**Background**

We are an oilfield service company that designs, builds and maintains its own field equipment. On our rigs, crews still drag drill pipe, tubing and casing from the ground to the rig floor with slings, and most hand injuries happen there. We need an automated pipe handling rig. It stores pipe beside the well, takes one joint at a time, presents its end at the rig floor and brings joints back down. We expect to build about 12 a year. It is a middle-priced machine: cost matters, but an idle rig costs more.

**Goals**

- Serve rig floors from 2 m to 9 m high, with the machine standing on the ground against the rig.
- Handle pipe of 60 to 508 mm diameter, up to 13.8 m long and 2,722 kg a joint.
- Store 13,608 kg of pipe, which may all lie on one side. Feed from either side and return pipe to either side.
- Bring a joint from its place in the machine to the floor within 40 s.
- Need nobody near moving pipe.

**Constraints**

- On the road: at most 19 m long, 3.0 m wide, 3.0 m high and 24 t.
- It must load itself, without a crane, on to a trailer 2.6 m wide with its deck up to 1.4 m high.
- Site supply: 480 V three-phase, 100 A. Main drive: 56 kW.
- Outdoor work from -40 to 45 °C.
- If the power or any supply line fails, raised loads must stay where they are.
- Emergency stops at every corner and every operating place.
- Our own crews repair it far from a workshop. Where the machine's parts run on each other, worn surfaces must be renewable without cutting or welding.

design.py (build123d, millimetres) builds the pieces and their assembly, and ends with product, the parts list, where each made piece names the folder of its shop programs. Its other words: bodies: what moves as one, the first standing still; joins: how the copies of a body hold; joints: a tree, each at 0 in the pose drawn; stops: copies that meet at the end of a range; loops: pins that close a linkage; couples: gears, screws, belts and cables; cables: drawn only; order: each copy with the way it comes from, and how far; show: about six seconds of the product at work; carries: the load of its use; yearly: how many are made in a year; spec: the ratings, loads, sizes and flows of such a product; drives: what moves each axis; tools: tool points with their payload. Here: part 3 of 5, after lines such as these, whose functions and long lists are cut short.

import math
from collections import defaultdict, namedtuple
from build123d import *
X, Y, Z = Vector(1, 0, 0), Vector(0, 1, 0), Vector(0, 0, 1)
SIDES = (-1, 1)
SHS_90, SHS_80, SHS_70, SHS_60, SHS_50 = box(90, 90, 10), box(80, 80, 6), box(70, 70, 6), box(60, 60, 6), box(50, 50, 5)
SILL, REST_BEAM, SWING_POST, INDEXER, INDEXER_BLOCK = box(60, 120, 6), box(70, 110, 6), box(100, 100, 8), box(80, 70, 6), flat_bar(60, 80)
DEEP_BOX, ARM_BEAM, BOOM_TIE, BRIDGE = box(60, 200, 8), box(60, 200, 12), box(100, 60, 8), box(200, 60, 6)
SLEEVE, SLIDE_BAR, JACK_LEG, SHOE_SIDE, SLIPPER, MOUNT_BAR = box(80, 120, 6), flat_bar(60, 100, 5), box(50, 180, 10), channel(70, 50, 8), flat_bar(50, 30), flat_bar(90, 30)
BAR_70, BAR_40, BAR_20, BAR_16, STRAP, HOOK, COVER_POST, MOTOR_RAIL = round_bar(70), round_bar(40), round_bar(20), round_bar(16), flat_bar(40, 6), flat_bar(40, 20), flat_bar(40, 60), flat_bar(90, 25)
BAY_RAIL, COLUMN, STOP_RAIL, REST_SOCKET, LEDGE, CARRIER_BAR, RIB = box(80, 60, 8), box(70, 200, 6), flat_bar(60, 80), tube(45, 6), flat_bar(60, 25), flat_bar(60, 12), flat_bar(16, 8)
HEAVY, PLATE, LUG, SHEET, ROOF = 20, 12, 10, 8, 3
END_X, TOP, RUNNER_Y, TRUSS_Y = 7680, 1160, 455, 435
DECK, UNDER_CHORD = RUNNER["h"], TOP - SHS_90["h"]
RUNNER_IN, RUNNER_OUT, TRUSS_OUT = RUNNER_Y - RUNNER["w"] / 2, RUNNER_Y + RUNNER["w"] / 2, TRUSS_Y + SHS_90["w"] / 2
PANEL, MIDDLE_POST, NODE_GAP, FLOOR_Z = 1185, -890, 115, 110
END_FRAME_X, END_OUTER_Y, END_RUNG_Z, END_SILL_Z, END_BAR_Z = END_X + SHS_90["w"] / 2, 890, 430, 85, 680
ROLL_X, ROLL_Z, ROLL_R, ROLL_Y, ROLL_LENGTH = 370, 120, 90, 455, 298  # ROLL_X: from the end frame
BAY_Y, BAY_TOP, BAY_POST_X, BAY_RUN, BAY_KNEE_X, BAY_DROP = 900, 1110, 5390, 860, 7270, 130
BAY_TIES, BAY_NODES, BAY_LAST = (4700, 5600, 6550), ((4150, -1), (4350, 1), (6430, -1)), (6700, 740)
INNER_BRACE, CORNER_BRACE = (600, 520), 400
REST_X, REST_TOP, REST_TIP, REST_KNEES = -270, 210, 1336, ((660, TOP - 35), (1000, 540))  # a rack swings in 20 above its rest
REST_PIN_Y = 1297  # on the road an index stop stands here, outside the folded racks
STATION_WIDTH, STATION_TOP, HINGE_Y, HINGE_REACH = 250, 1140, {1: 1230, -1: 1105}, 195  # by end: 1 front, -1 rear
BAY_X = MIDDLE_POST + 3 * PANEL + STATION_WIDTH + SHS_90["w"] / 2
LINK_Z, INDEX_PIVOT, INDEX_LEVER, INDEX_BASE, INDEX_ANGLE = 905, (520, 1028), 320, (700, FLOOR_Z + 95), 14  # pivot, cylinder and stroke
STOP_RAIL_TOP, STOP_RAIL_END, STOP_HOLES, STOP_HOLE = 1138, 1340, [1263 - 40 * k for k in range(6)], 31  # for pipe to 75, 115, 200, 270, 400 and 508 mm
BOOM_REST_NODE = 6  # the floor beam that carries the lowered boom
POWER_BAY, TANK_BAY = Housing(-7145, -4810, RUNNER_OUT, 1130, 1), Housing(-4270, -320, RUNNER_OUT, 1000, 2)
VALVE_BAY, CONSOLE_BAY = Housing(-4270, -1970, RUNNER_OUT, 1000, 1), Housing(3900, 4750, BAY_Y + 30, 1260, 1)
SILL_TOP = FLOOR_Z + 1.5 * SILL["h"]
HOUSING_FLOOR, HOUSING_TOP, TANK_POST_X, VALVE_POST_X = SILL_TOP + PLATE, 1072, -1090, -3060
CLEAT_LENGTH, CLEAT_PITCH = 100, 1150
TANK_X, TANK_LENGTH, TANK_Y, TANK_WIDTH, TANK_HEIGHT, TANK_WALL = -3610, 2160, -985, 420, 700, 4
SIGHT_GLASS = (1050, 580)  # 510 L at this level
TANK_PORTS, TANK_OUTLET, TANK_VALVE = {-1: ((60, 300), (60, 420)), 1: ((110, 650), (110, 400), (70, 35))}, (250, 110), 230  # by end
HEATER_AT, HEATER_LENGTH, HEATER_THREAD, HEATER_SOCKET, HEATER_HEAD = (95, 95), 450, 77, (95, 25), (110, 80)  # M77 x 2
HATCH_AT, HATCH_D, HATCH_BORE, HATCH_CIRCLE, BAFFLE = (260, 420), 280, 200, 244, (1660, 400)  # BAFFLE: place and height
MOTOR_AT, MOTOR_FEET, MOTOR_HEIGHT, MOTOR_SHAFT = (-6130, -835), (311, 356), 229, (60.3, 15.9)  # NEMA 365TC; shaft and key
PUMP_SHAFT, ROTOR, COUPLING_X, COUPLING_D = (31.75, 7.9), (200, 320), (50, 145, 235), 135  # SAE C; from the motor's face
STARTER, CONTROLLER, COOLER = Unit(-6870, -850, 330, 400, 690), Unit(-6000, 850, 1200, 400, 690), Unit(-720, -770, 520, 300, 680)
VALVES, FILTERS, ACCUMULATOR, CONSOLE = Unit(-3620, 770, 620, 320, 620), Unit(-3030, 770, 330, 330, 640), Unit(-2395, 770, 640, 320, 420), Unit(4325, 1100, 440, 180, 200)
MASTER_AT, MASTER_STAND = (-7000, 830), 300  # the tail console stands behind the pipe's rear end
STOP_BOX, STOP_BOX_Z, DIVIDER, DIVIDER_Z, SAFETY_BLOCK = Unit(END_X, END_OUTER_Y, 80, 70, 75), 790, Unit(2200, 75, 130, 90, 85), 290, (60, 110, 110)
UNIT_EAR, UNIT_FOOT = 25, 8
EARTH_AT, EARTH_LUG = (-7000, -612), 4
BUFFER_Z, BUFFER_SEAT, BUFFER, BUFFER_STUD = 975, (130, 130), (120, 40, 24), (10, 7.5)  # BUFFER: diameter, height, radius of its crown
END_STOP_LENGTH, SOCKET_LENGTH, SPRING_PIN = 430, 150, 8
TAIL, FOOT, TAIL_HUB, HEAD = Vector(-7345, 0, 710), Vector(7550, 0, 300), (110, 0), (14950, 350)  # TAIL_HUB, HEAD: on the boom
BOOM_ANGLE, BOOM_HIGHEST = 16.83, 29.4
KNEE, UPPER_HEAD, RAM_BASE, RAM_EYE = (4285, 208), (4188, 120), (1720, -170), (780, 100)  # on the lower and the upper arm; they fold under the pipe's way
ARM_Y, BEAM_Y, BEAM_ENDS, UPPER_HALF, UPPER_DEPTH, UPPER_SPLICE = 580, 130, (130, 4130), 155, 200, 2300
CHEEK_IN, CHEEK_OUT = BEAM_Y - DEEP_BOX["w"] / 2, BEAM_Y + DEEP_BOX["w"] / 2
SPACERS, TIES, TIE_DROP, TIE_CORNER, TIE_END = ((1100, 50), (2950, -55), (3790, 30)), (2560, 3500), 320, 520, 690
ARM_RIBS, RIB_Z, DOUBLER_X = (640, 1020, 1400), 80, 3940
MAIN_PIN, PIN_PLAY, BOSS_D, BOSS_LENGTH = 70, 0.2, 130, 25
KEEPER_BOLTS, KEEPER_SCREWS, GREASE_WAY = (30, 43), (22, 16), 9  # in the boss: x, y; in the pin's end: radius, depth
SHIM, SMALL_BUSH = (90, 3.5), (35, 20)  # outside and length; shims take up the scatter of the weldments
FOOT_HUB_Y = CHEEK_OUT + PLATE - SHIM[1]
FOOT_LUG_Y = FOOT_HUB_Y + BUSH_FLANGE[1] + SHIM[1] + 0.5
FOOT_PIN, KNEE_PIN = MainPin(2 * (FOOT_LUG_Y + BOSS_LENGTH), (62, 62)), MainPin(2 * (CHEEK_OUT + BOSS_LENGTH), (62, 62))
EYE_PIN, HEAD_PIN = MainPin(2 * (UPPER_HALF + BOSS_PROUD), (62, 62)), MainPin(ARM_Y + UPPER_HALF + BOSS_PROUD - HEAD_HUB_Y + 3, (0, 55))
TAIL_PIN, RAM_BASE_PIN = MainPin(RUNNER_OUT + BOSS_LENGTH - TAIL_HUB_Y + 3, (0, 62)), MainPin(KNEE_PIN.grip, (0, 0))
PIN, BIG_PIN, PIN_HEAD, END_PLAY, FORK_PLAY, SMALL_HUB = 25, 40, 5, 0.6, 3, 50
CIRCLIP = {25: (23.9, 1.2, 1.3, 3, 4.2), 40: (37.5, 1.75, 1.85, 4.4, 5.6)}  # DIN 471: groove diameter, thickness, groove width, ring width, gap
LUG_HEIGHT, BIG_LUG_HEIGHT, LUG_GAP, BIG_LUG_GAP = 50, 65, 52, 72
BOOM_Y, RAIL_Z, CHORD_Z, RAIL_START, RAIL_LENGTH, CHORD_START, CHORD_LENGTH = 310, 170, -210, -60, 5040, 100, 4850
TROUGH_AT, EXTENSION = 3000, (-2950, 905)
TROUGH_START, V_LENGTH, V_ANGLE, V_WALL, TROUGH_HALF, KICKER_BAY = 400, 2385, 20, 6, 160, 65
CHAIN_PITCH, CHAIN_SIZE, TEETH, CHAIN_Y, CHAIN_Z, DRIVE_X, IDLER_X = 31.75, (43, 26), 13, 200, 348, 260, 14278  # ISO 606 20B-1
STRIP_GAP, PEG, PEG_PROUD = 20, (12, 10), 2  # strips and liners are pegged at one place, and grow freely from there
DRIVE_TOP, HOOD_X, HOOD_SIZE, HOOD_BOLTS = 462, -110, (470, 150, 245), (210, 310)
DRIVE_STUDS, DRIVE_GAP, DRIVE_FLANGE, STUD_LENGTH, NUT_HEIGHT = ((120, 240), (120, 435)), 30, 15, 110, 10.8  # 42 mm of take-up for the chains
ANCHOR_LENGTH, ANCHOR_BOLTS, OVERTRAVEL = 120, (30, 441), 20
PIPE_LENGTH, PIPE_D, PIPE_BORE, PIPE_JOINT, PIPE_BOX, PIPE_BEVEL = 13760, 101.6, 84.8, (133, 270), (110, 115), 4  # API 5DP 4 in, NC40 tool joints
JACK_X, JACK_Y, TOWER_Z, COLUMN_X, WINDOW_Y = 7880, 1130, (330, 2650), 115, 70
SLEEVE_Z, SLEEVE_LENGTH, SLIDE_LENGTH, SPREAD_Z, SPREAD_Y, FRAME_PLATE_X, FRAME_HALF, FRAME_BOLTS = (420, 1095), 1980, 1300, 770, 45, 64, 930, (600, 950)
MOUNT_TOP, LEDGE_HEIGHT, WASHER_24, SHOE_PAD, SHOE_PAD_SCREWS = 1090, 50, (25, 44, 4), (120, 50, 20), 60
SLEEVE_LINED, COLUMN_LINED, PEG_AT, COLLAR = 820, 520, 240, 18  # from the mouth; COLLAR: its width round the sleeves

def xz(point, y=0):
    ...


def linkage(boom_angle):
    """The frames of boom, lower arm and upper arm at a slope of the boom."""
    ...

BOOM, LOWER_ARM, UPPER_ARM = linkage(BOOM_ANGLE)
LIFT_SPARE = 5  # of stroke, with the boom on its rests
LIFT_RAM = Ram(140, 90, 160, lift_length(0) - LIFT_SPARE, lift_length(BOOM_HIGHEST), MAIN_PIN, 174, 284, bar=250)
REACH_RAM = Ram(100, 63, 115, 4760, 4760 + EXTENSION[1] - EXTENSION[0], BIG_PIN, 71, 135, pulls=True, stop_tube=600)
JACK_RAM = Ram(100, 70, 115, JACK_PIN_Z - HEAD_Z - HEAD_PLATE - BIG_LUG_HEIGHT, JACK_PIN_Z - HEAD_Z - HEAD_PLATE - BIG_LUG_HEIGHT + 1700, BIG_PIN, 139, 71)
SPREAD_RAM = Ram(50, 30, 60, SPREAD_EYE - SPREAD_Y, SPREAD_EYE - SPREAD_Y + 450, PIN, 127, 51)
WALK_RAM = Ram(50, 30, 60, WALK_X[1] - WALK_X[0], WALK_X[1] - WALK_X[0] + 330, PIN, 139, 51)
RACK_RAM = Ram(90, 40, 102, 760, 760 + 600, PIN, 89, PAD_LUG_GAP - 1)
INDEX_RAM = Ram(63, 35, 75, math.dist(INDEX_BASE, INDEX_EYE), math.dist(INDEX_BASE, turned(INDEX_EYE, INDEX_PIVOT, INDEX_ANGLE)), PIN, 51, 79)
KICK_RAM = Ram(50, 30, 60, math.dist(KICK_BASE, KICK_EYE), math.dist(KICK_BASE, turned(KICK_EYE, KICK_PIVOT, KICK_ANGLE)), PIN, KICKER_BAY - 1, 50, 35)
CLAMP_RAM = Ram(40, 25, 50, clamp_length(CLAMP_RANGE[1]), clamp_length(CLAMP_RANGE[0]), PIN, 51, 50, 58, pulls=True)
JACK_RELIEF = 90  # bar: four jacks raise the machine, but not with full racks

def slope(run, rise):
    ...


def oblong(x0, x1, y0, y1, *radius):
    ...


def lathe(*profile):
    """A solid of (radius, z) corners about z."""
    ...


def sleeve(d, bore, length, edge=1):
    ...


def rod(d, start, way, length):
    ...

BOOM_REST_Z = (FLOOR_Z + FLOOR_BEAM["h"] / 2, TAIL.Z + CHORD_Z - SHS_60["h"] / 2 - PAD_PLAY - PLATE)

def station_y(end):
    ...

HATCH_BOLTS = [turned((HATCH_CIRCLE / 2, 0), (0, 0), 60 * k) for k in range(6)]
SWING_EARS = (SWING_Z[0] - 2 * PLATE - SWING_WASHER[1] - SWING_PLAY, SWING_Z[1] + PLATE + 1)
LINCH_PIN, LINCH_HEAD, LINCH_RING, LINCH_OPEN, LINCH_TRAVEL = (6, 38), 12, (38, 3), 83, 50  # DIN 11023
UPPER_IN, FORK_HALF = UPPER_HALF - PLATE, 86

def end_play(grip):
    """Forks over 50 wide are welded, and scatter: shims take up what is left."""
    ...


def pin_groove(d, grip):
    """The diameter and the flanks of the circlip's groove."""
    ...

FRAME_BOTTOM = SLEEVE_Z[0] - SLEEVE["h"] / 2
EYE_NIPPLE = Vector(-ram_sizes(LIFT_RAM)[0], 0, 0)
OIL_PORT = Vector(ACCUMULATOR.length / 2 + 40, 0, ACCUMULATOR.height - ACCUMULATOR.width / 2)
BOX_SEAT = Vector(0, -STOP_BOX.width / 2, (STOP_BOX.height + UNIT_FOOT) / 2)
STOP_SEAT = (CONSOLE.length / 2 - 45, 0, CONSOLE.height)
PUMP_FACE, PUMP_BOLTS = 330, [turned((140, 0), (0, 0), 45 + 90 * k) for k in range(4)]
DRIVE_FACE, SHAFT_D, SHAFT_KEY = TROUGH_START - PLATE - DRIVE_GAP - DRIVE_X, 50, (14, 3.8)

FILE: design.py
def make_drill_pipe():
    r, joint, length, (box, depth), bevel = PIPE_D / 2, PIPE_JOINT[0] / 2, PIPE_JOINT[1], PIPE_BOX, PIPE_BEVEL
    end = [(joint - bevel, 0), (joint, bevel), (joint, length), (r, length + 50)]
    return lathe((PIPE_BORE / 2, 0), *end, *((x, PIPE_LENGTH - z) for x, z in end[::-1]), (box / 2, PIPE_LENGTH), (PIPE_BORE / 2, PIPE_LENGTH - depth))


def hexagon_bolt(d, length, flats, head):
    with BuildPart() as bolt:
        with BuildSketch():
            RegularPolygon(flats / 2, 6, major_radius=False)
        extrude(amount=head)
        Cylinder(d / 2, length, align=(Align.CENTER, Align.CENTER, Align.MAX))
    return bolt.part


def make_bolt_m10():
    return hexagon_bolt(10, 20, 16, 6.4)


def make_bolt_m12():
    return hexagon_bolt(12, 20, 18, 7.5)


def make_anchor_bolt():
    return hexagon_bolt(12, 30, 18, 7.5)


def make_pad_bolt():
    return hexagon_bolt(12, 35, 18, 7.5)


def make_bolt_m16():
    return hexagon_bolt(16, 40, 24, 10)


def make_bolt_m24():
    return hexagon_bolt(24, 120, 36, 15)


def make_washer_m24():
    return lathe(*oblong(WASHER_24[0] / 2, WASHER_24[1] / 2, 0, WASHER_24[2]))


def make_shim_pack():
    return lathe(*oblong(MAIN_PIN / 2 + 0.1, SHIM[0] / 2, 0, SHIM[1]))


def fork_shim(d):
    return lathe(*oblong(d / 2, d / 2 + 5, 0, FORK_PLAY - END_PLAY))


def make_shim_25():
    return fork_shim(PIN)


def make_shim_40():
    return fork_shim(BIG_PIN)


def make_small_bush():
    return sleeve(SMALL_BUSH[0], PIN, SMALL_BUSH[1], edge=0.5)


def make_linch_pin():
    """Its shank runs along y, and its ring turns about x."""
    with BuildPart() as pin:
        Box(LINCH_HEAD, LINCH_HEAD, LINCH_HEAD - 2)
        add(rod(LINCH_PIN[0], (0, LINCH_HEAD / 2, 0), Y, LINCH_PIN[1]))
    return pin.part


def make_linch_ring():
    """Sprung shut round the lock pin's end, against the shank."""
    (d, wire), end = LINCH_RING, LINCH_HEAD / 2 + 0.05
    with BuildPart() as ring:
        with BuildLine(Plane.XY.rotated((-7, 0, 0))) as path:
            FilletPolyline((end, 0), (d / 2, 0), (d / 2, d), (-d / 2, d), (-d / 2, 0), (-end, 0), radius=12)
        with BuildSketch(Plane.YZ.offset(end)):
            Circle(wire / 2)
        sweep(path=path.line)
    return ring.part


def hexagon_nut(d, flats, height):
    with BuildPart() as nut:
        with BuildSketch():
            RegularPolygon(flats / 2, 6, major_radius=False)
            Circle(d / 2, mode=Mode.SUBTRACT)
        extrude(amount=height)
    return nut.part


def make_nut_m12():
    return hexagon_nut(12, 18, NUT_HEIGHT)


def make_roller_nut():
    return hexagon_nut(20, 30, 10)


def make_take_up_stud():
    return lathe(*oblong(0, 6, -STUD_LENGTH, 0))


def make_pad_screw():
    blank = lathe((0, -30), (6, -30), (6, -7.44), (13.44, 0), (0, 0))
    with BuildPart() as screw:
        add(blank)
        with BuildSketch():
            RegularPolygon(4, 6, major_radius=False)
        extrude(amount=-4.3, mode=Mode.SUBTRACT)
    return screw.part


def make_set_screw():
    return lathe(*oblong(0, 5, -16, 0))


def circlip(d):  # without its lugs
    groove, thickness, _, width, gap = CIRCLIP[d]
    with BuildPart() as ring:
        with BuildSketch():
            Circle(groove / 2 + width)
            Circle(groove / 2, mode=Mode.SUBTRACT)
            Rectangle(gap, d, align=(Align.CENTER, Align.MAX), mode=Mode.SUBTRACT)
        extrude(amount=thickness)
    return ring.part


def make_circlip_25():
    return circlip(PIN)


def make_circlip_40():
    return circlip(BIG_PIN)


def make_spring_pin():
    return lathe(*oblong(2.5, SPRING_PIN / 2, -30, 30))


def make_liner_peg():
    return lathe(*oblong(3.5, PEG[0] / 2, 0, PEG[1]))


def make_rack_buffer():
    """It fends a folded rack off its neighbour. Its steel back bears on z = 0."""
    (d, height, crown), (stud, length) = BUFFER, BUFFER_STUD
    return lathe((0, -length), (stud / 2, -length), (stud / 2, 0), (d / 2, 0), (d / 2, height, crown), (0, height))


def make_swing_peg():
    return lathe(*oblong(6, BAR_20["d"] / 2, -32, 0))


def make_grease_nipple():
    return lathe((0, -5.5), (5, -5.5), (5, 0), (6, 0), (6, 3), (2.5, 4.4), (2.5, 5.8), (3.25, 7), (1.6, 10.5), (0, 10.5))


# What the pieces are made of; steelwork that isn't listed is S355, painted as its bench says

GREY, LIGHT_GREY, YELLOW, BLACK = "#8a8b8d paint", "#b9bab8 paint", "#b8a20e paint", "#1b1b1d paint"
STEEL = "structural steel S355"


def made(material, finish, *names, folder=None):
    return {name: {"folder": folder or name.lower().replace(" ", "_"), "material": material, "finish": finish} for name in names}


def bought(name, finish, kg, material="steel", **more):
    return {"bought": name, "finish": finish, "material": material, "grams": round(1000 * kg), **more}


def thread(d, pitch, start, end, male=False):
    return {"male": male, "d": d, "pitch": pitch, "from": list(start), "to": list(end)}


def bought_ram(name, ram, barrel_kg, rod_kg, paint=BLACK, sensed=False):
    title = f"hydraulic cylinder {ram.bore}/{ram.rod} x {ram.open - ram.closed:.0f}, {ram.bar} bar, with bushed eyes, holding valve" + f", {ram.stop_tube} stop tube" * bool(ram.stop_tube) + ", stroke sensor" * sensed
    return {f"{name} barrel": bought(title, paint, barrel_kg), f"{name} rod": bought(title, "chrome", rod_kg)}


PORT_THREAD = [thread(24, 2, (0, 0, 0), (0, 0, -16), male=True)]
SKATE_DRIVE, ROLLER = "orbital hydraulic motor 400 cm3 with spring brake, encoder and bevel gearbox 2:1", "stud track roller KR 52 PP"
MOTOR, PUMP = "induction motor 56 kW 480 V 1780 rpm, NEMA 365TC, TEFC", "load-sensing axial piston pump 80 cm3, 250 bar, SAE C, with power limiter and bell housing"
LINCH = "linch pin DIN 11023, 6 mm, with over-centre spring ring"
BOLT_10, BOLT_12, BOLT_16, ANCHOR_BOLT, PAD_BOLT, PAD_SCREW, SET_SCREW = (f"{name}, thread lock" for name in ("Bolt M10", "Bolt M12", "Bolt M16", "Anchor bolt", "Pad bolt", "Pad screw", "Set screw"))
pieces = {
    **made("alloy steel 42CrMo4", "steel", "Foot pin", "Knee pin", "Ram base pin", "Ram eye pin", "Head pin", "Tail pin"),
    **made("alloy steel 42CrMo4", "zinc steel", "Pin 25x62", "Pin 25x110", "Pin 25x120"),
    **made("steel C45", "zinc steel", "Pin 25x50", "Pin 25x72", "Pin 25x100", "Pin 25x144", "Pin 25x160", "Pin 40x96", "Pin 40x160"),
    **made("phosphor bronze", "bronze", "Bush", "Swing bush", "Swing washer"),
    **made("structural steel S460", YELLOW, "Upper fork", "Upper flange", "Upper knee side", "Upper head side", "Upper back", "Head doubler"),
    **made("alloy steel 42CrMo4", YELLOW, "Index stop"),
    **made("acetal (POM)", "white plastic", "Slide pad", "Push pad", "Shoe pad"),
    **made("acetal (POM)", "black plastic", "Sleeve liner", "Column liner", "Wear strip"),
    **made(STEEL, "zinc steel", "Keeper plate", "Swing pin", "Pin flag", "Roller spacer"),
    **made(STEEL, LIGHT_GREY, "V plate"),
    **made(STEEL, GREY, "Base boss", folder="pin_boss"),
    **made(STEEL, GREY, "Base keeper boss", folder="keeper_boss"),
    **made(STEEL, GREY, "Boom hub", folder="long_hub"),
    **made(STEEL, YELLOW, "Tower lug", folder="clevis_lug"),
    **bought_ram("Lift", LIFT_RAM, 95, 108, sensed=True), **bought_ram("Reach", REACH_RAM, 102, 132, sensed=True), **bought_ram("Jack", JACK_RAM, 52, 58, sensed=True),
    **bought_ram("Spread", SPREAD_RAM, 8, 4), **bought_ram("Walk", WALK_RAM, 5, 3, YELLOW), **bought_ram("Index", INDEX_RAM, 16, 2.6, GREY, sensed=True),
    **bought_ram("Kick", KICK_RAM, 2.9, 1.7, sensed=True), **bought_ram("Clamp", CLAMP_RAM, 1.8, 1.2),
    **bought_ram("Rack", RACK_RAM, 15, 9),
    "Motor": bought(MOTOR, "#14149a paint", 320, "cast iron", threads=[thread(16, 2, (PUMP_FACE, y, MOTOR_HEIGHT + z), (PUMP_FACE - 28, y, MOTOR_HEIGHT + z)) for y, z in PUMP_BOLTS]),
    "Motor rotor": bought(MOTOR, "steel", 90),
    "Coupling": bought("jaw coupling 700 N m, keyed bores 60.3 and 31.75", "blackened steel", 13, threads=[thread(10, 1.5, (sum(COUPLING_X[:2]) / 2, -COUPLING_D / 2, 0), (sum(COUPLING_X[:2]) / 2, -MOTOR_SHAFT[0] / 2, 0))]),
    "Pump": bought(PUMP, "#77787a paint", 62, "cast iron"),
    "Pump shaft": bought(PUMP, "steel", 10),
    "Flow divider": bought("gear flow divider and combiner, two equal sections, 20 L/min, with phasing reliefs", BLACK, 4.5, "cast iron"),
    "Safety block": bought("accumulator safety block with charging check valve, isolator, relief, gauge, hand bleed and 24 V dump valve, open without current", BLACK, 6, threads=PORT_THREAD),
    "Stop box": bought("one-hole push button box 22 mm, IP66, on mounting plate", YELLOW, 1.2, threads=[thread(22, 1, BOX_SEAT, BOX_SEAT + Y * 24)]),
    "Shim pack": bought("shim rings DIN 988 70 x 90, a pack of 0 to 6 mm chosen at assembly", "zinc steel", 0.06),
    "Shim 25": bought("shim rings DIN 988 25 x 35, a pack of 0 to 5 mm chosen at assembly", "zinc steel", 0.009),
    "Shim 40": bought("shim rings DIN 988 40 x 50, a pack of 0 to 5 mm chosen at assembly", "zinc steel", 0.013),
    "Small bush": bought("graphite-plugged bronze bush 25 x 35 x 20", "bronze", 0.075, "bronze"),
    "Linch pin": bought(LINCH, "zinc steel", 0.019),
    "Linch ring": bought(LINCH, "zinc steel", 0.007, "spring steel"),
    **{name: bought("covered energy chain 57 x 25 inside, R75, pitch 46, with end brackets", "#48484a plastic", kg, "PA6-GF30") for name, kg in (("Energy chain", 2.6), ("Energy chain end", 0.4))},
    "Rack buffer": bought("crowned rubber buffer 120 x 40 on a steel back, stud M10", "#6c6c68 rubber", 0.7, "EPDM rubber", threads=[thread(BUFFER_STUD[0], 1.5, (0, 0, 0), (0, 0, -BUFFER_STUD[1]), male=True)]),
    "Head grommet": bought("oval EPDM grommet 56 x 32, 20 mm panel", "black rubber", 0.02, "EPDM rubber"),
    "Hose grommet": bought("EPDM grommet 60 x 40, 12 mm panel", "black rubber", 0.035, "EPDM rubber"),
    "Rack grommet": bought("EPDM grommet 40 x 30, 6 mm panel", "black rubber", 0.009, "EPDM rubber"),
    "Starter cabinet": bought("soft starter cabinet 480 V 100 A with supply inlet, isolator, fuses, contactor, overload relay and 24 V 20 A supply", GREY, 70),
    "Control cabinet": bought("control cabinet 24 V with controller, valve drivers, safety relay and radio receiver", GREY, 110),
    "Oil cooler": bought("air-blast oil cooler 15 kW with guarded fan 480 V 0.75 kW", GREY, 60, "aluminium"),
    "Valve bank": bought("proportional valve bank, 27 sections, 24 V, 140 L/min, 250 bar, load-sensing, with main and port reliefs", BLACK, 190, "cast iron"),
    "Filter set": bought("pressure and return filter set, 5 micron", BLACK, 45),
    "Accumulator": bought("bladder accumulator 35 L, 330 bar, on saddles", "#b3160f paint", 110, threads=[thread(24, 2, OIL_PORT, OIL_PORT - X * 20)]),
    "Lever console": bought("six-lever control console 24 V", BLACK, 22, threads=[thread(22, 1, STOP_SEAT, Vector(STOP_SEAT) - Z * 24)]),
    "Stop button": bought("emergency stop button 22 mm, two channels, 24 V", "red plastic", 0.08, "PA6", threads=[thread(22, 1, (0, 0, 0), (0, 0, -20), male=True)]),
    "Earth lug": bought("tinned copper cable lug 25 mm2, M12", "tin", 0.03, "copper"),
    "Tank valve": bought("ball valve DN50 with weld end and hose end", BLACK, 3.5),
    "Tank heater": bought("screw-in oil heater M77 x 2, 480 V 3000 W, with thermostat, cut-out and bonded seal", BLACK, 4, threads=[thread(HEATER_THREAD, 2, (0, 0, 0), (0, 0, -20), male=True)]),
    "Heater socket": bought("weld-in socket M77 x 2", GREY, 0.5, threads=[thread(HEATER_THREAD, 2, (0, 0, HEATER_SOCKET[1]), (0, 0, 0))]),
    "Tank cover": bought("reservoir clean-out cover 280, six bolts, with bonded seal", GREY, 4.8),
    "Hose adaptor": bought("straight hose adaptor M24 x 2, full bore, with bonded seal", "zinc steel", 0.18, threads=PORT_THREAD),
    "Port coupling": bought("self-sealing quick coupling M24 x 2, with bonded seal", "zinc steel", 0.25, threads=PORT_THREAD),
    "Drain plug": bought("magnetic drain plug M24 x 2, with bonded seal", "zinc steel", 0.15, threads=PORT_THREAD),
    "Sight glass": bought("oil sight glass M24 x 2, with bonded seal", BLACK, 0.09, "aluminium", threads=PORT_THREAD),
    "Level switch": bought("oil level and temperature switch M24 x 2, 24 V, with bonded seal", BLACK, 0.4, "aluminium", threads=PORT_THREAD),
    "Breather": bought("splash-proof tank breather M24 x 2, with float valve against spills and bonded seal", BLACK, 0.25, "aluminium", threads=PORT_THREAD),
    "Hose reel": bought("spring reel with 13 m of twin hose DN4", YELLOW, 11),
    "Skate drive": bought(SKATE_DRIVE, YELLOW, 85, "cast iron", threads=[thread(10, 1.5, (x - DRIVE_X, 0, DRIVE_TOP - CHAIN_Z), (x - DRIVE_X, 0, DRIVE_TOP - CHAIN_Z - 24)) for x in HOOD_BOLTS]),
    "Drive shaft": bought(SKATE_DRIVE, "steel", 9),
    "Drive sprocket": bought("sprocket 20B-1, 13 teeth, bore 50 with keyway", "steel", 2.2, threads=[thread(10, 1.5, (-42.5, 0, 28), (-SHAFT_D / 2, 0, 28))]),
    "Idler sprocket": bought("idler sprocket 20B-1, 13 teeth, on sealed double-row ball bearing 3208-2RS, bore 40", "steel", 2.1),
    "Chain": bought("roller chain ISO 606 20B-1, 896 pitches, with attachment links", "blackened steel", 105),
    "Chain anchor": bought("carriage link for roller chain 20B-1", "blackened steel", 1.6, threads=[thread(12, 1.75, (k * ANCHOR_BOLTS[0], 0, ANCHOR_BOLTS[1]), (k * ANCHOR_BOLTS[0], -22, ANCHOR_BOLTS[1])) for k in SIDES]),
    "Roller stud": bought(ROLLER, "steel", 0.2, threads=[thread(20, 1.5, (0, 0, -2 * PLATE), (0, 0, -41), male=True)]),
    "Roller ring": bought(ROLLER, "steel", 0.26),
    "Drill pipe": bought("drill pipe 4 in, 14 lb/ft, range III", "#707275 paint", 300, prop=True),
    BOLT_10: {"bought": "ISO4017 M10x20"}, BOLT_12: {"bought": "ISO4017 M12x20"}, BOLT_16: {"bought": "ISO4017 M16x40"}, "Bolt M24": {"bought": "ISO4017 M24x120"},
    ANCHOR_BOLT: {"bought": "ISO4017 M12x30"}, PAD_BOLT: {"bought": "ISO4017 M12x35"}, "Washer M24": {"bought": "ISO7089 M24"}, PAD_SCREW: {"bought": "ISO10642 M12x30"}, SET_SCREW: {"bought": "ISO4026 M10x16"},
    "Take up stud": {"bought": f"ROD M12x{STUD_LENGTH}"}, "Nut M12": {"bought": "ISO4032 M12"}, "Roller nut": {"bought": "ISO4035 M20x1.5"},
    "Circlip 25": bought("shaft circlip DIN 471 25 x 1.2, groove 23.9 x 1.3", "blackened steel", 0.002, "spring steel"),
    "Circlip 40": bought("shaft circlip DIN 471 40 x 1.75, groove 37.5 x 1.85", "blackened steel", 0.006, "spring steel"),
    "Spring pin": bought("slotted spring pin ISO 8752 8 x 60", "blackened steel", 0.014, "spring steel"),
    "Liner peg": bought("slotted spring pin ISO 8752 12 x 10", "zinc steel", 0.006, "spring steel"),
    "Swing peg": bought("slotted spring pin ISO 8752 20 x 32", "blackened steel", 0.05, "spring steel"),
    "Grease nipple": bought("grease nipple M10x1, DIN 71412 A", "zinc steel", 0.007, threads=[thread(10, 1, (0, 0, 0), (0, 0, -5.5), male=True)]),
}
pieces["Lift barrel"]["threads"] = [thread(10, 1, EYE_NIPPLE, EYE_NIPPLE + X * 10)]


# Ways of putting pieces together

places, bodies = defaultdict(list), defaultdict(list)
joins, joints, stops, loops, couples, drives = [], [], [], [], [], []
CORNERS = [(e, s) for e in SIDES for s in SIDES]
TRAVEL = 800
SIDE, END = {-1: "near", 1: "far"}, {-1: "rear", 1: "front"}


def listed(vector):
    """Not rounded: the pins of a linkage on the sloping trough must stay exactly parallel."""
    return [v + 0.0 for v in vector]


def along(start, end, up=Z):
    """Stock from one point toward another, its z as near to up as can be."""
    way = (Vector(end) - Vector(start)).normalized()
    return Location(Plane(start, way, up - way * up.dot(way)))


def facing(at, z, x=None):
    return Location(Plane(at, x if x is not None else X if abs(z.X) < 0.5 else Y, z))


def standing(middle, x, thickness, y=Z):
    """A plate with the middle of its thickness at a point."""
    return facing(middle, x.cross(y), x) * Pos(0, 0, -thickness / 2)

class Bench:
    """Puts pieces together in order. Places and ways in are given in its frame; a list of ways is a path."""

    def __init__(self, body, paint, frame=Location(), steps=None):
        self.body, self.paint, self.frame, self.steps = body, paint, frame, [] if steps is None else steps

    def within(self, frame=Location(), body=None, paint=None):
        return Bench(body or self.body, paint or self.paint, self.frame * frame, self.steps)

    def aside(self, frame=Location(), body=None, paint=None):
        return Bench(body or self.body, paint or self.paint, self.frame * frame)

    def point(self, at):
        return listed((self.frame * Pos(at)).position)

    def way(self, vector):
        return listed((self.frame * Pos(vector)).position - self.frame.position)

    def copy(self, piece, place, body=None):
        if piece not in pieces:
            pieces.update(made(STEEL, self.paint, piece))
        places[piece].append(self.frame * place)
        bodies[body or self.body].append(f"{piece}-{len(places[piece])}")
        return bodies[body or self.body][-1]

    def step(self, copies, way):
        how = {"in_place": way} if isinstance(way, str) else {"path": [self.way(w) for w in way]} if isinstance(way, list) else {"from": self.way(way.normalized()), "travel": round(way.length) if way.length > 2 else TRAVEL}
        self.steps.append({"put": list(copies), **how})

    def put(self, piece, place, way, *welded_to):
        copy = self.copy(piece, place)
        self.step([copy], way)
        joins.extend([copy, other, "weld"] for other in welded_to)
        return copy

    def take(self, other, way):
        name = f"{other.steps[0]['put'][0] if 'put' in other.steps[0] else other.body} group"
        self.steps.append({"group": name, "steps": other.steps})
        self.step([f"@{name}"], way)

    def run(self, piece, start, length, count, way, up=Z, welded_to=lambda x: ()):
        """Lengths welded end to end along x. It gives a function for the one that lies at an x."""
        start, row = Vector(start), []
        for k in range(count):
            at = start + X * k * length
            row.append(self.put(piece, along(at, at + X, up), way, *row[-1:], *welded_to(at.X + length / 2)))
        return lambda x: row[min(max(int((x - start.X) // length), 0), count - 1)]

    def pin(self, d, grip, middle, way, path=None, clip_from=()):
        """A headed pin that comes from way, and its circlip."""
        head = facing(Vector(middle) + way * (grip + END_PLAY) / 2, way)
        pin = self.put(f"Pin {d}x{grip}", head, path or way)
        clip_way = [-way * 12, *(clip_from or path[1:])] if clip_from or path else -way * 60
        if end_play(grip) > END_PLAY:
            self.put(f"Shim {d}", head * Pos(0, 0, 0.1 - grip - FORK_PLAY), clip_way)
        joins.append([self.put(f"Circlip {d}", head * Pos(0, 0, pin_groove(d, grip)[1] + 0.05), clip_way), pin, "snap"])
        return pin

    def bosses(self, plate, at, way, keeper=False):
        """A boss that stands flush with the inner face of its plate, at a point of that face."""
        name = {(GREY, False): "Base boss", (GREY, True): "Base keeper boss", (YELLOW, False): "Pin boss", (YELLOW, True): "Keeper boss"}[self.paint, keeper]
        return self.put(name, facing(at, way, Z.cross(way)), way * 100, plate)

    def bush(self, hub, at, way, path=None):
        joins.append([self.put("Bush", facing(at, way), path or way), hub, "press"])

    def eye_bush(self, plate, middle, way):
        """One in the eye of a plate that is as thick as the bush is long."""
        joins.append([self.put("Small bush", facing(Vector(middle) - way * SMALL_BUSH[1] / 2, way), way), plate, "press"])

    def small_bushes(self, hub, middle, way, length, path=()):
        """One in each end of a hub."""
        for k in SIDES:
            joins.append([self.put("Small bush", facing(Vector(middle) + k * way * length / 2, -k * way), [k * way * 25, *path] if path else k * way), hub, "press"])

    def liner(self, piece, host, section, mouth, out):
        """It slips into the mouth of a box section, and two pegs through the walls keep it there."""
        inside = self.within(mouth)
        liner = inside.put(piece, Location(), -X * 1000)
        for k in SIDES:
            peg = inside.put("Liner peg", facing((PEG_AT, 0, k * (section["h"] / 2 + PEG_PROUD)), -k * Z), [k * Z * 35, out * 400])
            joins.extend([peg, other, "press"] for other in (host, liner))

    def bolt_down(self, unit, way):
        for k in SIDES:
            self.put(BOLT_12, Pos(k * (unit.length / 2 + UNIT_EAR), 0, UNIT_FOOT), way)

    def main_pin(self, piece, pin, at, way):
        """The pin, its grease nipples, and its keeper plate with four bolts."""
        face = self.within(facing(at, way, Z.cross(way)))
        copy = face.put(piece, Location(), Z)
        for z, out, depth in zip((0, -pin.grip - 2), (Z, -Z), pin.greased):
            if depth:
                face.put("Grease nipple", facing((0, 0, z), out), out * 40)
        face.put("Keeper plate", Location(), Z)
        for x, y in (KEEPER_BOLTS, (KEEPER_SCREWS[0], 0)):
            for k in SIDES:
                face.put(BOLT_10, Pos(k * x, y, SHEET), Z)
        return copy

    def joint(self, kind, moves, at, axis, span=None, **more):
        """A joint on this bench's body, named for the body that it moves."""
        joints.append({"name": moves, "type": kind, "on": self.body, "moves": moves, "at": self.point(at), "axis": self.way(axis), **({"range": [round(v, 2) for v in span]} if span else {}), **more})

    def cylinder(self, name, ram, base, eye, across, way, rod_body, speed, out=None, spare=0, **more):
        """A cylinder with its barrel on this bench's body; its stroke, less what is spare at the closed end, is the slide of rod_body."""
        base, eye = Vector(base), Vector(eye)
        place, drawn = along(base, eye, (eye - base).cross(across)), (eye - base).length
        parts = [self.copy(f"{name} barrel", place), self.copy(f"{name} rod", place * Pos(drawn - ram.closed, 0, 0), rod_body)]
        self.step(parts, way)
        sense = 1 if out is None else out.dot(eye - base) / drawn
        span = sorted(round(sense * (length - drawn), 2) + 0.0 for length in (ram.closed + spare, ram.open))
        self.joint("slide", rod_body, base, (eye - base) * sense / drawn, span, **more)
        stops.extend({"joint": rod_body, "at": at, "between": parts} for at in span[bool(spare):])
        bar = JACK_RELIEF if ram is JACK_RAM else ram.bar
        force = round(bar / 10 * math.pi / 4 * (ram.bore**2 - ram.pulls * ram.rod**2), -2)
        drives.append({"joint": rod_body, "by": parts, "rated": force, "peak": force, "speed": speed, "brake": True})
        return parts

    def swinging_cylinder(self, name, ram, base, eye, across, way, on, lever, speed, **more):
        """A cylinder that swings on one body and is pinned to another."""
        self.within(body=on).joint("hinge", f"{lever} barrel", base, across, (-40, 40))
        loops.append({"between": [f"{lever} ram", lever], "at": self.point(eye), "axis": self.way(across)})
        return self.within(body=f"{lever} barrel").cylinder(name, ram, base, eye, across, way, f"{lever} ram", speed, **more)


# Base

base = Bench("base", GREY)
runner = {s: base.run("Runner", (-END_X, s * RUNNER_Y, DECK / 2), 2 * END_X / 3, 3, Z) for s in SIDES}
NODE = {k: MIDDLE_POST + k * PANEL for k in range(-5, 8)}
STATION_X = {1: NODE[3], -1: NODE[-3]}

floor_beam, boom_rest = {}, {}
for k, x in NODE.items():
    floor_beam[k] = base.put("Floor beam", along((x, -RUNNER_IN, FLOOR_Z), (x, 0, FLOOR_Z)), Z, runner[-1](x), runner[1](x))
    if k + 1 in NODE:
        s, x0, x1 = (-1) ** (k % 2), x + NODE_GAP + 10, x + PANEL - NODE_GAP - 10
        base.put("Floor brace", along((x0, -s * RUNNER_IN, FLOOR_Z), (x1, s * RUNNER_IN, FLOOR_Z), s * Y), Z, runner[-s](x0), runner[s](x1))
for s in SIDES:
    low, high = (Vector(NODE[BOOM_REST_NODE], s * BOOM_Y, z) for z in BOOM_REST_Z)
    boom_rest[s] = base.put("Boom rest cap", Pos(high), Z, base.put("Boom rest", along(low, high, X), Z, floor_beam[BOOM_REST_NODE]))

truss_post, chord = {}, {}
for s in SIDES:
    y = s * TRUSS_Y
    tops = []
    for x in (*(NODE[k] for k in range(-5, 4)), STATION_X[-1] - STATION_WIDTH):
        truss_post[s, x] = base.put("Truss post", along((x, y, DECK), (x, y, TOP), X), Z, runner[s](x))
        tops.append((x, truss_post[s, x]))
    for k in range(-4, 3, 2):
        for way in SIDES:
            x0, x1 = NODE[k] + way * NODE_GAP, NODE[k + way] - way * NODE_GAP
            piece, x1 = ("Station diagonal", x1 - STATION_WIDTH) if (k, way) == (-4, 1) else ("Truss diagonal", x1)
            tops.append((x1, base.put(piece, along((x0, y, DECK), (x1, y, UNDER_CHORD)), Z, runner[s](x0))))
    length = 3 * PANEL + SHS_90["w"] / 2
    chord[s, -1] = base.put("Rear chord", Pos(-END_X, y, TOP - SHS_90["h"] / 2), Z, *(c for x, c in tops if x < STATION_X[-1]))
    chord[s, 0] = base.put("Middle chord", Pos(MIDDLE_POST - length, y, TOP - SHS_90["h"] / 2), Z, *(c for x, c in tops if STATION_X[-1] <= x <= MIDDLE_POST))
    chord[s, 1] = base.put("Middle chord", Pos(MIDDLE_POST, y, TOP - SHS_90["h"] / 2), Z, chord[s, 0], *(c for x, c in tops if x > MIDDLE_POST))

# End frames with their skid rolls
end_post = {}
for e in SIDES:
    end, sills = base.within(Rot(0, 0, 90 - 90 * e) * Pos(END_FRAME_X, 0, 0)), {}
    inner = {s: end.put("Bolting post", along((0, s * TRUSS_Y, 0), (0, s * TRUSS_Y, TOP), s * Y), X, runner[e * s](e * END_X), *([chord[-s, -1]] if e < 0 else [])) for s in SIDES}
    for s, post in inner.items():
        for z in FRAME_BOLTS:
            end.put("Bolt sleeve", Pos(-SHS_90["h"] / 2, s * TRUSS_Y, z), X, post)
    beams = [end.put("End beam", along((0, SHS_90["w"] / 2 - TRUSS_Y, z), (0, 0, z)), X, *inner.values()) for z in (END_SILL_Z, END_BAR_Z)]
    for s in SIDES:
        outer = end_post[e, e * s] = end.put("End post", along((0, s * END_OUTER_Y, 0), (0, s * END_OUTER_Y, TOP), -s * Y), X)
        for piece, y, z in (("End head", TRUSS_Y, TOP - SHS_90["h"] / 2), ("End rung", TRUSS_OUT, END_RUNG_Z), ("End sill", TRUSS_OUT, END_SILL_Z)):
            sill = end.put(piece, along((0, s * y, z), (0, s * END_OUTER_Y, z)), X, inner[s], outer)
        for z in (FRAME_BOTTOM - LEDGE_HEIGHT - 1, MOUNT_TOP):
            at = Vector((SHS_90["w"] + LEDGE["h"]) / 2, s * TRUSS_Y, z)
            end.put("Frame ledge", along(at, at + Z, X), X, inner[s])
        x = SHS_90["w"] / 2
        lugs = [end.put("Roll lug", standing((x, s * (ROLL_Y + k * (ROLL_LENGTH + PLATE) / 2), 0), X, PLATE), X, seat) for k, seat in zip(SIDES, (beams[0], sill))]
        end.put("Roll deck", Pos(x, s * ROLL_Y - ROLL_LENGTH / 2, ROLL_Z + ROLL_R - SHEET), X, *lugs)
        end.put("Skid roll", along((x + ROLL_X, s * ROLL_Y - ROLL_LENGTH / 2, ROLL_Z), (x + ROLL_X, END_OUTER_Y, ROLL_Z)), X, *lugs)

# Rack stations: two frames a side, with the indexer between them
station, stop_rails, index_hubs = {}, {}, {}
STOP_RAIL_X = STATION_WIDTH + (SHS_90["w"] + STOP_RAIL["w"]) / 2
for e, s in CORNERS:
    at, y, posts, sills, beams = base.within(Pos(STATION_X[e], 0, 0)), station_y(e), [], [], []
    for a in (0, STATION_WIDTH):
        x, z = e * a, STATION_TOP - SHS_90["h"] / 2
        sills.append(at.put(f"{END[e].title()} station sill", along((x, s * RUNNER_OUT, FLOOR_Z), (x, s * y, FLOOR_Z)), s * Y, runner[s](STATION_X[e] + x)))
        posts.append(at.put("Station post", along((x, s * y, 0), (x, s * y, TOP), -s * Y), s * Y, sills[-1]))
        if e > 0 and a:
            truss_post[s, STATION_X[e] + x] = at.put("Portal post", along((x, s * TRUSS_Y, DECK), (x, s * TRUSS_Y, TOP), s * Y), Z, runner[s](STATION_X[e] + x))
            beams.append(at.put("Portal beam", along((x, s * TRUSS_Y, z), (x, s * y, z)), Z, posts[-1], truss_post[s, STATION_X[e] + x]))
        else:
            beams.append(at.put(f"{END[e].title()} station beam", along((x, s * TRUSS_OUT, z), (x, s * y, z)), Z, posts[-1], chord[s, e if a or e > 0 else 0]))
    link = lambda y, z, *ends: at.put("Station link", along((e * SHS_90["w"] / 2, s * y, z), (e * STATION_WIDTH, s * y, z)), Z, *ends)
    middle, seat = e * STATION_WIDTH / 2, link(INDEX_BASE[0], FLOOR_Z, *sills)
    link(y, FLOOR_Z, *posts)
    if e > 0:  # it leads the top chord's thrust on to the bay rail
        link(y, LINK_Z, *posts)
    at.put("Station ramp", standing((0, 0, 0), s * Y, HEAVY), Z, beams[0], chord[s, max(e, 0)])
    start = Vector(e * STOP_RAIL_X, s * (y - SHS_90["w"] / 2), STOP_RAIL_TOP - STOP_RAIL["h"] / 2)
    stop_rails[e, s] = at.put(f"{END[e].title()} stop rail", along(start, start + s * Y), e * X, posts[1], beams[1])
    for k in SIDES:
        at.put("Clevis lug", standing((middle + k * (LUG_GAP + LUG) / 2, s * INDEX_BASE[0], INDEX_BASE[1] - LUG_HEIGHT), Y, LUG), Z, seat)
    seat = link(TRUSS_Y, LINK_Z, *(truss_post[s, STATION_X[e] + e * a] for a in (0, STATION_WIDTH)))
    pivot = at.aside(Pos(middle, s * INDEX_PIVOT[0], INDEX_PIVOT[1]))
    pillar = pivot.put("Indexer block", along(-Z * 160, Z, Y), Z)
    index_hubs[e, s] = pivot.put("Indexer hub", facing(-X * (INDEXER["w"] - 1) / 2, X), X, pillar)
    at.take(pivot, Z)
    joins.append([pillar, seat, "weld"])
    ears = [at.put(piece, standing((0, s * HINGE_Y[e], z + PLATE / 2), s * Y, PLATE, e * X), s * Y, posts[0]) for piece, z in zip(("Stop ear", "Lock ear"), SWING_EARS)]
    at.put("Ear gusset", standing((-e * (BAR_40["d"] / 2 + 1 + PLATE / 2), s * HINGE_Y[e], SWING_EARS[0]), s * Y, PLATE), s * Y, posts[0], ears[0])
    station[e, s] = sills[1], beams[1], *ears

# Front bay, rests for the folded racks, and the seats of the foot and tail pins
for s in SIDES:
    y, low, high = s * BAY_Y, FLOOR_Z + SILL["h"] / 2, BAY_TOP - BAY_RAIL["h"]
    sill = base.put("Bay sill", Pos(BAY_X, y, FLOOR_Z), Z, station[1, s][0], end_post[1, s])
    for x in BAY_TIES:
        base.put("Bay tie", along((x, s * RUNNER_OUT, FLOOR_Z), (x, y, FLOOR_Z)), Z, runner[s](x), sill)
    foot_sill = base.put("Foot sill", along((FOOT.X, s * RUNNER_OUT, DECK / 2), (FOOT.X, y, DECK / 2)), Z, runner[s](FOOT.X), sill)
    webs = [base.put("Bay post", along((BAY_POST_X, y, low), (BAY_POST_X, y, high), X), Z, sill)]
    webs += [base.put("Bay diagonal", along((x, y, low), (x + way * BAY_RUN, y, high)), Z, sill) for x, way in BAY_NODES]
    last = base.put("Bay end diagonal", along((BAY_LAST[0], y, low), (sum(BAY_LAST), y, high - BAY_DROP)), Z, sill)
    knee, dip = Vector(BAY_KNEE_X, s * END_OUTER_Y, BAY_TOP - BAY_RAIL["h"] / 2), Vector(BAY_DROP, 0, -BAY_DROP)
    rail = base.put("Bay rail", Pos(BAY_X, knee.Y, knee.Z), Z, station[1, s][1], *webs)
    tail = base.put("Bay tail", Pos(knee + dip), Z, last, end_post[1, s])
    base.put("Bay knee", along(knee, knee + dip), s * Y, rail, tail)
    base.put("Bay gusset", standing(knee + s * Y * (BAY_RAIL["w"] + SHEET) / 2, X, SHEET), s * Y, rail, tail)
    base.put("Inner brace", along((BAY_X + INNER_BRACE[0], s * TRUSS_Y, DECK), (BAY_X, s * TRUSS_Y, DECK + INNER_BRACE[1])), Z, runner[s](BAY_X), truss_post[s, STATION_X[1] + STATION_WIDTH])

    z = REST_TOP - REST_BEAM["h"] / 2
    beam = base.put("Rest beam", along((REST_X, s * RUNNER_OUT, z), (REST_X, s * REST_TIP, z)), s * Y, runner[s](REST_X))
    base.put("Rest socket", along((REST_X, s * REST_PIN_Y, REST_TOP), (REST_X, s * REST_PIN_Y, 0), X), Z, beam)
    y, (upper, lower) = s * (RUNNER_OUT + SHS_70["w"] / 2), (Vector(REST_X, s * y, z) for y, z in REST_KNEES)
    post = base.put("Rest post", along((REST_X, y, REST_TOP), (REST_X, y, TOP), X), Z, beam)
    head = base.put("Rest head", along((REST_X, s * TRUSS_OUT, upper.Z), upper), Z, post, chord[s, 1])
    base.put("Rest slant", along(upper, lower), X, head, base.put("Rest leg", along(lower, lower - Z, s * Y), Z, beam))

    for k, seat in zip(SIDES, (runner[s](FOOT.X), foot_sill)):
        y = s * (ARM_Y + k * FOOT_LUG_Y)
        base.bosses(base.put("Foot lug", standing((FOOT.X, y + s * k * PLATE / 2, DECK), X, PLATE), Z, seat), (FOOT.X, y, FOOT.Z), s * k * Y, keeper=k > 0)
    tie = base.put("Tail tie", standing((TAIL.X, s * RUNNER_Y, 0), Y, PLATE), [Z * 100, s * Y * 300, Z * 1200], runner[s](TAIL.X))
    for k, y in zip(SIDES, (RUNNER_IN - PLATE, RUNNER_OUT)):
        bracket = base.put("Tail bracket", standing((TAIL.X, s * (y + PLATE / 2), 0), X, PLATE), Z, runner[s](TAIL.X), tie)
        base.bosses(bracket, (TAIL.X, s * y, TAIL.Z), s * Y, keeper=k > 0)
    base.put("Corner brace", along((-END_X, s * END_OUTER_Y, FLOOR_Z), (CORNER_BRACE - END_X, s * (RUNNER_OUT + PLATE), FLOOR_Z), -s * Y), X + 2 * s * Y, bracket, end_post[-1, s])


def housing(name, bay, width, s, floors, seat, inner_posts=(), outer_posts=()):
    """A roofed frame on three bearers."""
    ys, xs, z = (bay.y0 + 25, bay.y1 - 25), (bay.x0 + 25, bay.x1 - 25), HOUSING_TOP - SHS_50["h"] / 2
    bearers = [base.put(f"{width} bearer", along((x, s * bay.y0, FLOOR_Z), (x, s * bay.y1, FLOOR_Z)), s * Y, seat(x)) for x in (bay.x0 + 30, (bay.x0 + bay.x1) / 2, bay.x1 - 30)]
    sills = [base.put(f"{name} sill", Pos(bay.x0, s * y, SILL_TOP - SILL["h"] / 2), s * Y, *bearers) for y in (bay.y0 + 30, bay.y1 - 30)]
    length = (bay.x1 - bay.x0) / bay.sheets
    floors = [base.put(floor, Pos(bay.x0 + k * length, s * (bay.y0 + bay.y1) / 2, SILL_TOP), s * Y, *sills) for k, floor in enumerate(floors)]
    rails = []
    for y, more_posts in zip(ys, (inner_posts, outer_posts)):
        posts = [base.put("Housing post", along((x, s * y, HOUSING_FLOOR), (x, s * y, TOP), X), s * Y, floors[int((x - bay.x0) // length)]) for x in (*xs, *more_posts)]
        rails.append(base.put(f"{name} rail", Pos(bay.x0, s * y, z), s * Y, *posts))
    for x in xs:
        base.put(f"{width} rafter", along((x, s * (bay.y0 + 50), z), (x, s * bay.y1, z)), Z, *rails)
    for k in range(bay.sheets):
        roof = base.put(f"{name} roof", standing((bay.x0 + k * length, s * bay.y1, HOUSING_TOP + ROOF / 2), X, ROOF, -s * Y), s * Y, *rails)
        for i in SIDES * (bay.y0 == RUNNER_OUT):
            x = bay.x0 + (k + 0.5) * length + (i * CLEAT_PITCH - CLEAT_LENGTH) / 2
            base.put("Roof cleat", Pos(x, s * (TRUSS_OUT + HOOK["w"] / 2), HOUSING_TOP + ROOF + HOOK["h"] / 2), Z, roof, chord[s, (x > MIDDLE_POST) - (x < STATION_X[-1])])
    return floors


motor_floor, = housing("Power bay", POWER_BAY, "Wide", -1, ["Motor floor"], runner[-1])
controller_floor, = housing("Power bay", POWER_BAY, "Wide", 1, ["Controller floor"], runner[1])
master = base.within(Pos(*MASTER_AT, HOUSING_FLOOR + MASTER_STAND + PLATE) * Rot(0, 0, 90))
master.put("Console shelf", Pos(0, 0, -PLATE), X, master.put("Console stand", along(-Z * (MASTER_STAND + PLATE), Z, X), X, controller_floor))
tank_floor, _ = housing("Tank bay", TANK_BAY, "Narrow", -1, ["Tank floor", "Cooler floor"], runner[-1], [TANK_POST_X], [TANK_POST_X])
housing("Valve bay", VALVE_BAY, "Narrow", 1, ["Valve floor"], runner[1], [VALVE_POST_X])
housing("Console bay", CONSOLE_BAY, "Console", 1, ["Console floor"], lambda x: sill)

# Power unit
tank = base.aside(Pos(TANK_X, TANK_Y, HOUSING_FLOOR))
tank_back = tank.put("Tank back", Pos(0, TANK_WIDTH, TANK_HEIGHT) * Rot(180, 0, 0), Z)
tank.put("Tank baffle", standing((BAFFLE[0], TANK_WIDTH / 2, TANK_WALL), Y, TANK_WALL), Z, tank_back)
tank_front = tank.put("Tank front", Location(), Z, tank_back)
ports, walls = [(tank_front, Vector(SIGHT_GLASS[0], TANK_WALL, SIGHT_GLASS[1]), -Y, "Sight glass")], {}
for e, x, piece, outlet, fittings in ((-1, 0, "Tank hatch end", "Tank valve", ("Hose adaptor", "Level switch")), (1, TANK_LENGTH, "Tank end", "Hose stub", ("Breather", "Port coupling", "Drain plug"))):
    out = e * X
    wall = walls[e] = tank.put(piece, standing(X * x + out * TANK_WALL / 2, Y, TANK_WALL), out, tank_back, tank_front)
    tank.put(outlet, along((x, *TANK_OUTLET), Vector(x, *TANK_OUTLET) + out), out, wall)
    ports += [(wall, Vector(x, *at), out, fitting) for at, fitting in zip(TANK_PORTS[e], fittings)]
hatch_place, heater_place = facing((-TANK_WALL, *HATCH_AT), -X), facing((0, *HEATER_AT), -X)
tank.put("Hatch ring", hatch_place, -X, walls[-1])
tank.put("Heater socket", heater_place, -X, walls[-1])
for wall, at, out, _ in ports:
    tank.put("Port boss", facing(at, out), out, wall)
base.take(tank, -Y)
joins.append([tank_back, tank_floor, "weld"])
for k in (1, -1):
    base.put("Motor rail", Pos(MOTOR_AT[0] - MOTOR_FEET[0] / 2 - 60, MOTOR_AT[1] + k * MOTOR_FEET[1] / 2, HOUSING_FLOOR + MOTOR_RAIL["h"] / 2), -Y, motor_floor)
for _, at, out, fitting in ports:
    base.within(tank.frame).put(fitting, facing(at + out * 20, out), out if out.Y else [out * 40, -Y * 600])
hatch = base.within(tank.frame * hatch_place)
hatch.put("Tank cover", Pos(0, 0, PLATE), [Z * 100, -X * 800])
for at in HATCH_BOLTS:
    hatch.put(BOLT_10, Pos(*at, PLATE + LUG), [Z * 100, -X * 800])
base.within(tank.frame * heater_place).put("Tank heater", Pos(0, 0, HEATER_SOCKET[1]), [Z * (HEATER_LENGTH + 10), -X * 600])

motor = base.aside(Pos(*MOTOR_AT, HOUSING_FLOOR + MOTOR_RAIL["h"]))
spindle = motor.within(Pos(PUMP_FACE, 0, MOTOR_HEIGHT), "pump shaft")
prime_mover = [motor.copy("Motor", Location()), spindle.copy("Motor rotor", Pos(-PUMP_FACE, 0, 0))]
motor.step(prime_mover, Z)
spindle.put("Coupling", Location(), X)
spindle.put(SET_SCREW, facing((sum(COUPLING_X[:2]) / 2, -MOTOR_SHAFT[0] / 2 - 16, 0), -Y), -Y)
motor.step([spindle.copy("Pump", Location(), motor.body), spindle.copy("Pump shaft", Location())], X)
motor.joint("hinge", spindle.body, (0, 0, MOTOR_HEIGHT), X)
drives.append({"joint": spindle.body, "by": prime_mover, "rated": 300, "peak": 600, "speed": 6 * 1780, "brake": False})
for y, z in PUMP_BOLTS:
    motor.put(BOLT_16, facing((PUMP_FACE + 20, y, MOTOR_HEIGHT + z), X), [X * 45, Vector(0, y, z) * 2])
base.take(motor, -Y)
for i, k in CORNERS:
    base.within(motor.frame).put(BOLT_16, Pos(i * MOTOR_FEET[0] / 2, k * MOTOR_FEET[1] / 2, 20), [Z * 45, k * Y * 90, X * (-620 - i * MOTOR_FEET[0] / 2), -Y * 900])
for piece, unit in (("Starter cabinet", STARTER), ("Control cabinet", CONTROLLER), ("Oil cooler", COOLER), ("Valve bank", VALVES), ("Filter set", FILTERS), ("Accumulator", ACCUMULATOR), ("Lever console", CONSOLE)):
    stand = base.within(Pos(unit.x, unit.y, HOUSING_FLOOR) * Rot(0, 0, 180 * (unit.y > 0)))
    if unit is ACCUMULATOR:
        vessel = stand.aside()
        vessel.put(piece, Location(), Z)
        vessel.put("Safety block", facing(OIL_PORT, X, Z), X)
        stand.take(vessel, -Y)
    else:
        stand.put(piece, Location(), -Y)
    stand.bolt_down(unit, [Z * 30, -Y * 600])
stand.put("Stop button", Pos(STOP_SEAT), [Z * 30, -Y * 600])
master.put("Lever console", Location(), X)
master.bolt_down(CONSOLE, [Z * 30, -Y * 150, X * 900])
master.put("Stop button", Pos(STOP_SEAT), [Z * 30, X * 600])
for e, s in CORNERS:  # a stop button at each corner, clear of the pipe
    corner = base.within(facing((e * STOP_BOX.x, s * STOP_BOX.y, STOP_BOX_Z), -e * X, -e * s * Z))
    corner.put("Stop box", Location(), -Y)
    corner.bolt_down(STOP_BOX, [Z * 30, -Y * 600])
    corner.put("Stop button", facing(BOX_SEAT, -Y), -Y)
for piece, z in (("Earth lug", 0), (BOLT_12, EARTH_LUG)):  # on a bare spot of the floor
    base.put(piece, Pos(*EARTH_AT, HOUSING_FLOOR + z), [Z * 60, -X * 300, -Y * 900])

# Cross frames for the jacks, bolted between ledges on the end frames. Their seamless sleeves are welded up on mandrels
for e in SIDES:
    frame = base.aside(Pos(e * JACK_X, 0, 0))
    sleeves, mouths = {}, {}
    for k in SIDES:
        for z in SLEEVE_Z:
            at = Vector(k * SLEEVE["w"] / 2, k * SLEEVE_LENGTH / 2, z)
            mouths[k, z] = along(at, at - k * Y)
            sleeves[k, z] = frame.put("Frame sleeve", mouths[k, z], k * X, *([sleeves[-1, z]] if k > 0 else []))
    for k in SIDES:
        frame.put("Frame plate", standing((k * (FRAME_PLATE_X + SHEET / 2), 0, 0), Y, SHEET), k * X, *(sleeves[k, z] for z in SLEEVE_Z))
    for s in SIDES:
        at = Vector(-e * (SLEEVE["w"] + MOUNT_BAR["h"] / 2), s * TRUSS_Y, FRAME_BOTTOM)
        frame.put("Frame mount", along(at, at + Z, X), -e * X, *(sleeves[-e, z] for z in SLEEVE_Z))
        for z in SLEEVE_Z:
            frame.put("Sleeve collar", standing((0, s * (SLEEVE_LENGTH / 2 - PLATE), z), X, PLATE), s * Y, *(sleeves[k, z] for k in SIDES))
    for key, mouth in mouths.items():
        frame.liner("Sleeve liner", sleeves[key], SLEEVE, mouth, -X)
    base.take(frame, e * X)
    for s in SIDES:
        for z in FRAME_BOLTS:
            for piece, x in (("Washer M24", END_X), ("Bolt M24", END_X - WASHER_24[2])):
                base.put(piece, facing((e * x, s * TRUSS_Y, z), -e * X), [-e * X * 125, Z * (1000 - z), s * Y * 200, Z * 600])


# Arms

def swing(frames):
    """The slopes of boom and lower arm, and the angle of the knee."""
    boom, lower, upper = (slope(abs(f.x_axis.direction.X), f.x_axis.direction.Z) for f in frames)
    return boom, lower, lower + upper


BOOM_RANGE, FOOT_RANGE, KNEE_RANGE = ((min(ends) - now, max(ends) - now) for now, *ends in zip(*(swing(linkage(a)) for a in (BOOM_ANGLE, 0, BOOM_HIGHEST))))
RETRACTED = {"trough": EXTENSION[0]}  # the boom comes down into the skid only with the trough drawn in

lower, beams, hubs = base.aside(LOWER_ARM, "lower arms", YELLOW), {}, []
for s in SIDES:
    arm, sleeve_ends = lower.aside(Pos(0, s * ARM_Y, 0)), []
    for k in SIDES:
        twin = arm.aside()
        beam = beams[s, k * s] = twin.put("Arm beam", Pos(BEAM_ENDS[0], k * BEAM_Y, 0), Z)
        cheeks = {(piece, y): twin.put(piece, standing((0, k * (y + way * PLATE / 2), 0), X, PLATE), way * k * Y, beam) for piece in ("Foot cheek", "Belly plate", "Knee cheek") for y, way in ((CHEEK_IN, -1), (CHEEK_OUT, 1))}
        hubs.append((twin.put("Long hub", facing((0, k * FOOT_HUB_Y, 0), -k * Y), k * Y, cheeks["Foot cheek", CHEEK_IN], cheeks["Foot cheek", CHEEK_OUT]), s, k))
        twin.bosses(cheeks["Belly plate", CHEEK_IN], xz(RAM_BASE, k * (CHEEK_IN - PLATE + BOSS_LENGTH)), -k * Y)
        sleeve_ends.append(twin.bosses(cheeks["Knee cheek", CHEEK_IN], xz(KNEE, k * CHEEK_IN), -k * Y))
        for piece, at in (("Belly plate", RAM_BASE), ("Knee cheek", KNEE)):
            twin.bosses(cheeks[piece, CHEEK_OUT], xz(at, k * CHEEK_OUT), k * Y, keeper=k == s)
        arm.take(twin, k * Y)
    for at in SPACERS:
        arm.put("Arm spacer", along(xz(at, -CHEEK_IN), xz(at)), Z, beams[s, -1], beams[s, 1])
    arm.put("Knee sleeve", along(xz(KNEE, BOSS_LENGTH - CHEEK_IN), xz(KNEE)), Z, *sleeve_ends)
    lower.take(arm, s * Y)
for x in TIES:
    under = -DEEP_BOX["h"] / 2
    posts = [lower.put("Tie post", along((x, s * (ARM_Y - BEAM_Y), SHS_80["h"] / 2 - TIE_DROP), (x, s * (ARM_Y - BEAM_Y), 0), X), -Z, beams[s, -1]) for s in SIDES]
    tie = lower.put("Tie beam", along((x, -TIE_CORNER, -TIE_DROP), (x, 0, -TIE_DROP)), -Z, *posts)
    for s in SIDES:
        lower.put("Tie strut", along((x, s * TIE_CORNER, -TIE_DROP), (x, s * TIE_END, under)), s * Y, tie, beams[s, 1])
for hub, s, k in hubs:
    lower.bush(hub, (0, s * ARM_Y + k * FOOT_HUB_Y, 0), k * Y)
base.joint("hinge", lower.body, FOOT, Y, FOOT_RANGE, after=RETRACTED)

arms = Bench(lower.body, YELLOW, steps=lower.steps)
for s in SIDES:
    upper = base.aside(Pos(0, s * ARM_Y, 0) * UPPER_ARM, f"{SIDE[s]} upper arm", YELLOW)
    floor = [upper.put("Upper fork", Location(), Z)]
    floor.append(upper.put("Upper flange", Location(), Z, floor[0]))
    sides, heads, hubs = [], [], []
    for k in SIDES:
        place = standing((0, k * (UPPER_HALF - PLATE / 2), 0), X, PLATE)
        knee_side = upper.put("Upper knee side", place, k * Y, floor[0])
        sides.append((knee_side, upper.put("Upper head side", place, k * Y, floor[1], knee_side)))
        hubs.append(upper.put("Short hub", facing((0, k * UPPER_HALF, 0), -k * Y), k * Y, knee_side, floor[0]))
        upper.bosses(knee_side, xz(RAM_EYE, k * UPPER_IN), k * Y, keeper=k == s)
        heads.append(upper.bosses(sides[-1][1], xz(UPPER_HEAD, k * UPPER_IN), k * Y, keeper=k == s))
        for x in ARM_RIBS:
            start = Vector(x, k * (UPPER_HALF + RIB["h"] / 2), RIB_Z)
            upper.put("Arm rib", along(start, start + Z, Y), k * Y, knee_side)
        if k == s:
            upper.put("Head doubler", standing((DOUBLER_X, k * (UPPER_HALF + V_WALL / 2), UPPER_DEPTH / 2), X, V_WALL), k * Y, sides[-1][1])
    upper.put("Head sleeve", along(xz(UPPER_HEAD, -UPPER_IN), xz(UPPER_HEAD)), Z, *heads)
    for piece, plates in zip(("Upper back", "Upper flange"), zip(*sides)):
        upper.put(piece, Pos(0, 0, UPPER_DEPTH - PLATE), Z, *plates)
    for k, hub in zip(SIDES, hubs):
        upper.bush(hub, (0, k * UPPER_HALF, 0), k * Y)
    ram_base = (UPPER_ARM.inverse() * LOWER_ARM * Pos(xz(RAM_BASE))).position
    # The rod's eye goes in through the open knee end, over the hubs
    upper.swinging_cylinder("Lift", LIFT_RAM, ram_base, xz(RAM_EYE), -Y, [Z * 24, -X * 920, -Z * 1500], lower.body, upper.body, 72, spare=LIFT_SPARE, after=RETRACTED)
    Bench(f"{upper.body} barrel", BLACK, places["Lift barrel"][-1], upper.steps).put("Grease nipple", facing(EYE_NIPPLE, -X), -X * 40)
    upper.main_pin("Ram eye pin", EYE_PIN, xz(RAM_EYE, s * EYE_PIN.grip / 2), s * Y)
    arms.take(upper, LOWER_ARM.z_axis.direction * 2000)
    lower.main_pin("Knee pin", KNEE_PIN, xz(KNEE, -s * (ARM_Y + KNEE_PIN.grip / 2)), -s * Y)
    lower.main_pin("Ram base pin", RAM_BASE_PIN, xz(RAM_BASE, -s * (ARM_Y + KNEE_PIN.grip / 2)), -s * Y)
    lower.joint("hinge", upper.body, xz(KNEE, -s * ARM_Y), Y, KNEE_RANGE, after=RETRACTED)
    loops.append({"between": [upper.body, "boom"], "at": upper.point(xz(UPPER_HEAD)), "axis": listed(Y)})
far_lift = drives.pop()
drives[-1].update({key: drives[-1][key] + far_lift[key] for key in ("rated", "peak")})
base.take(lower, [-X * 100, Z * 6000])
for s in SIDES:
    for k in SIDES:
        base.put("Shim pack", facing(FOOT + Y * (s * ARM_Y + k * FOOT_LUG_Y), -k * Y), Z)
    base.main_pin("Foot pin", FOOT_PIN, FOOT + s * Y * (ARM_Y + FOOT_PIN.grip / 2), s * Y)


# Boom

boom = base.aside(BOOM, "boom")
boom_chord = {s: boom.run("Boom chord", (CHORD_START, s * BOOM_Y, CHORD_Z), CHORD_LENGTH, 3, Z) for s in SIDES}
rungs = {}
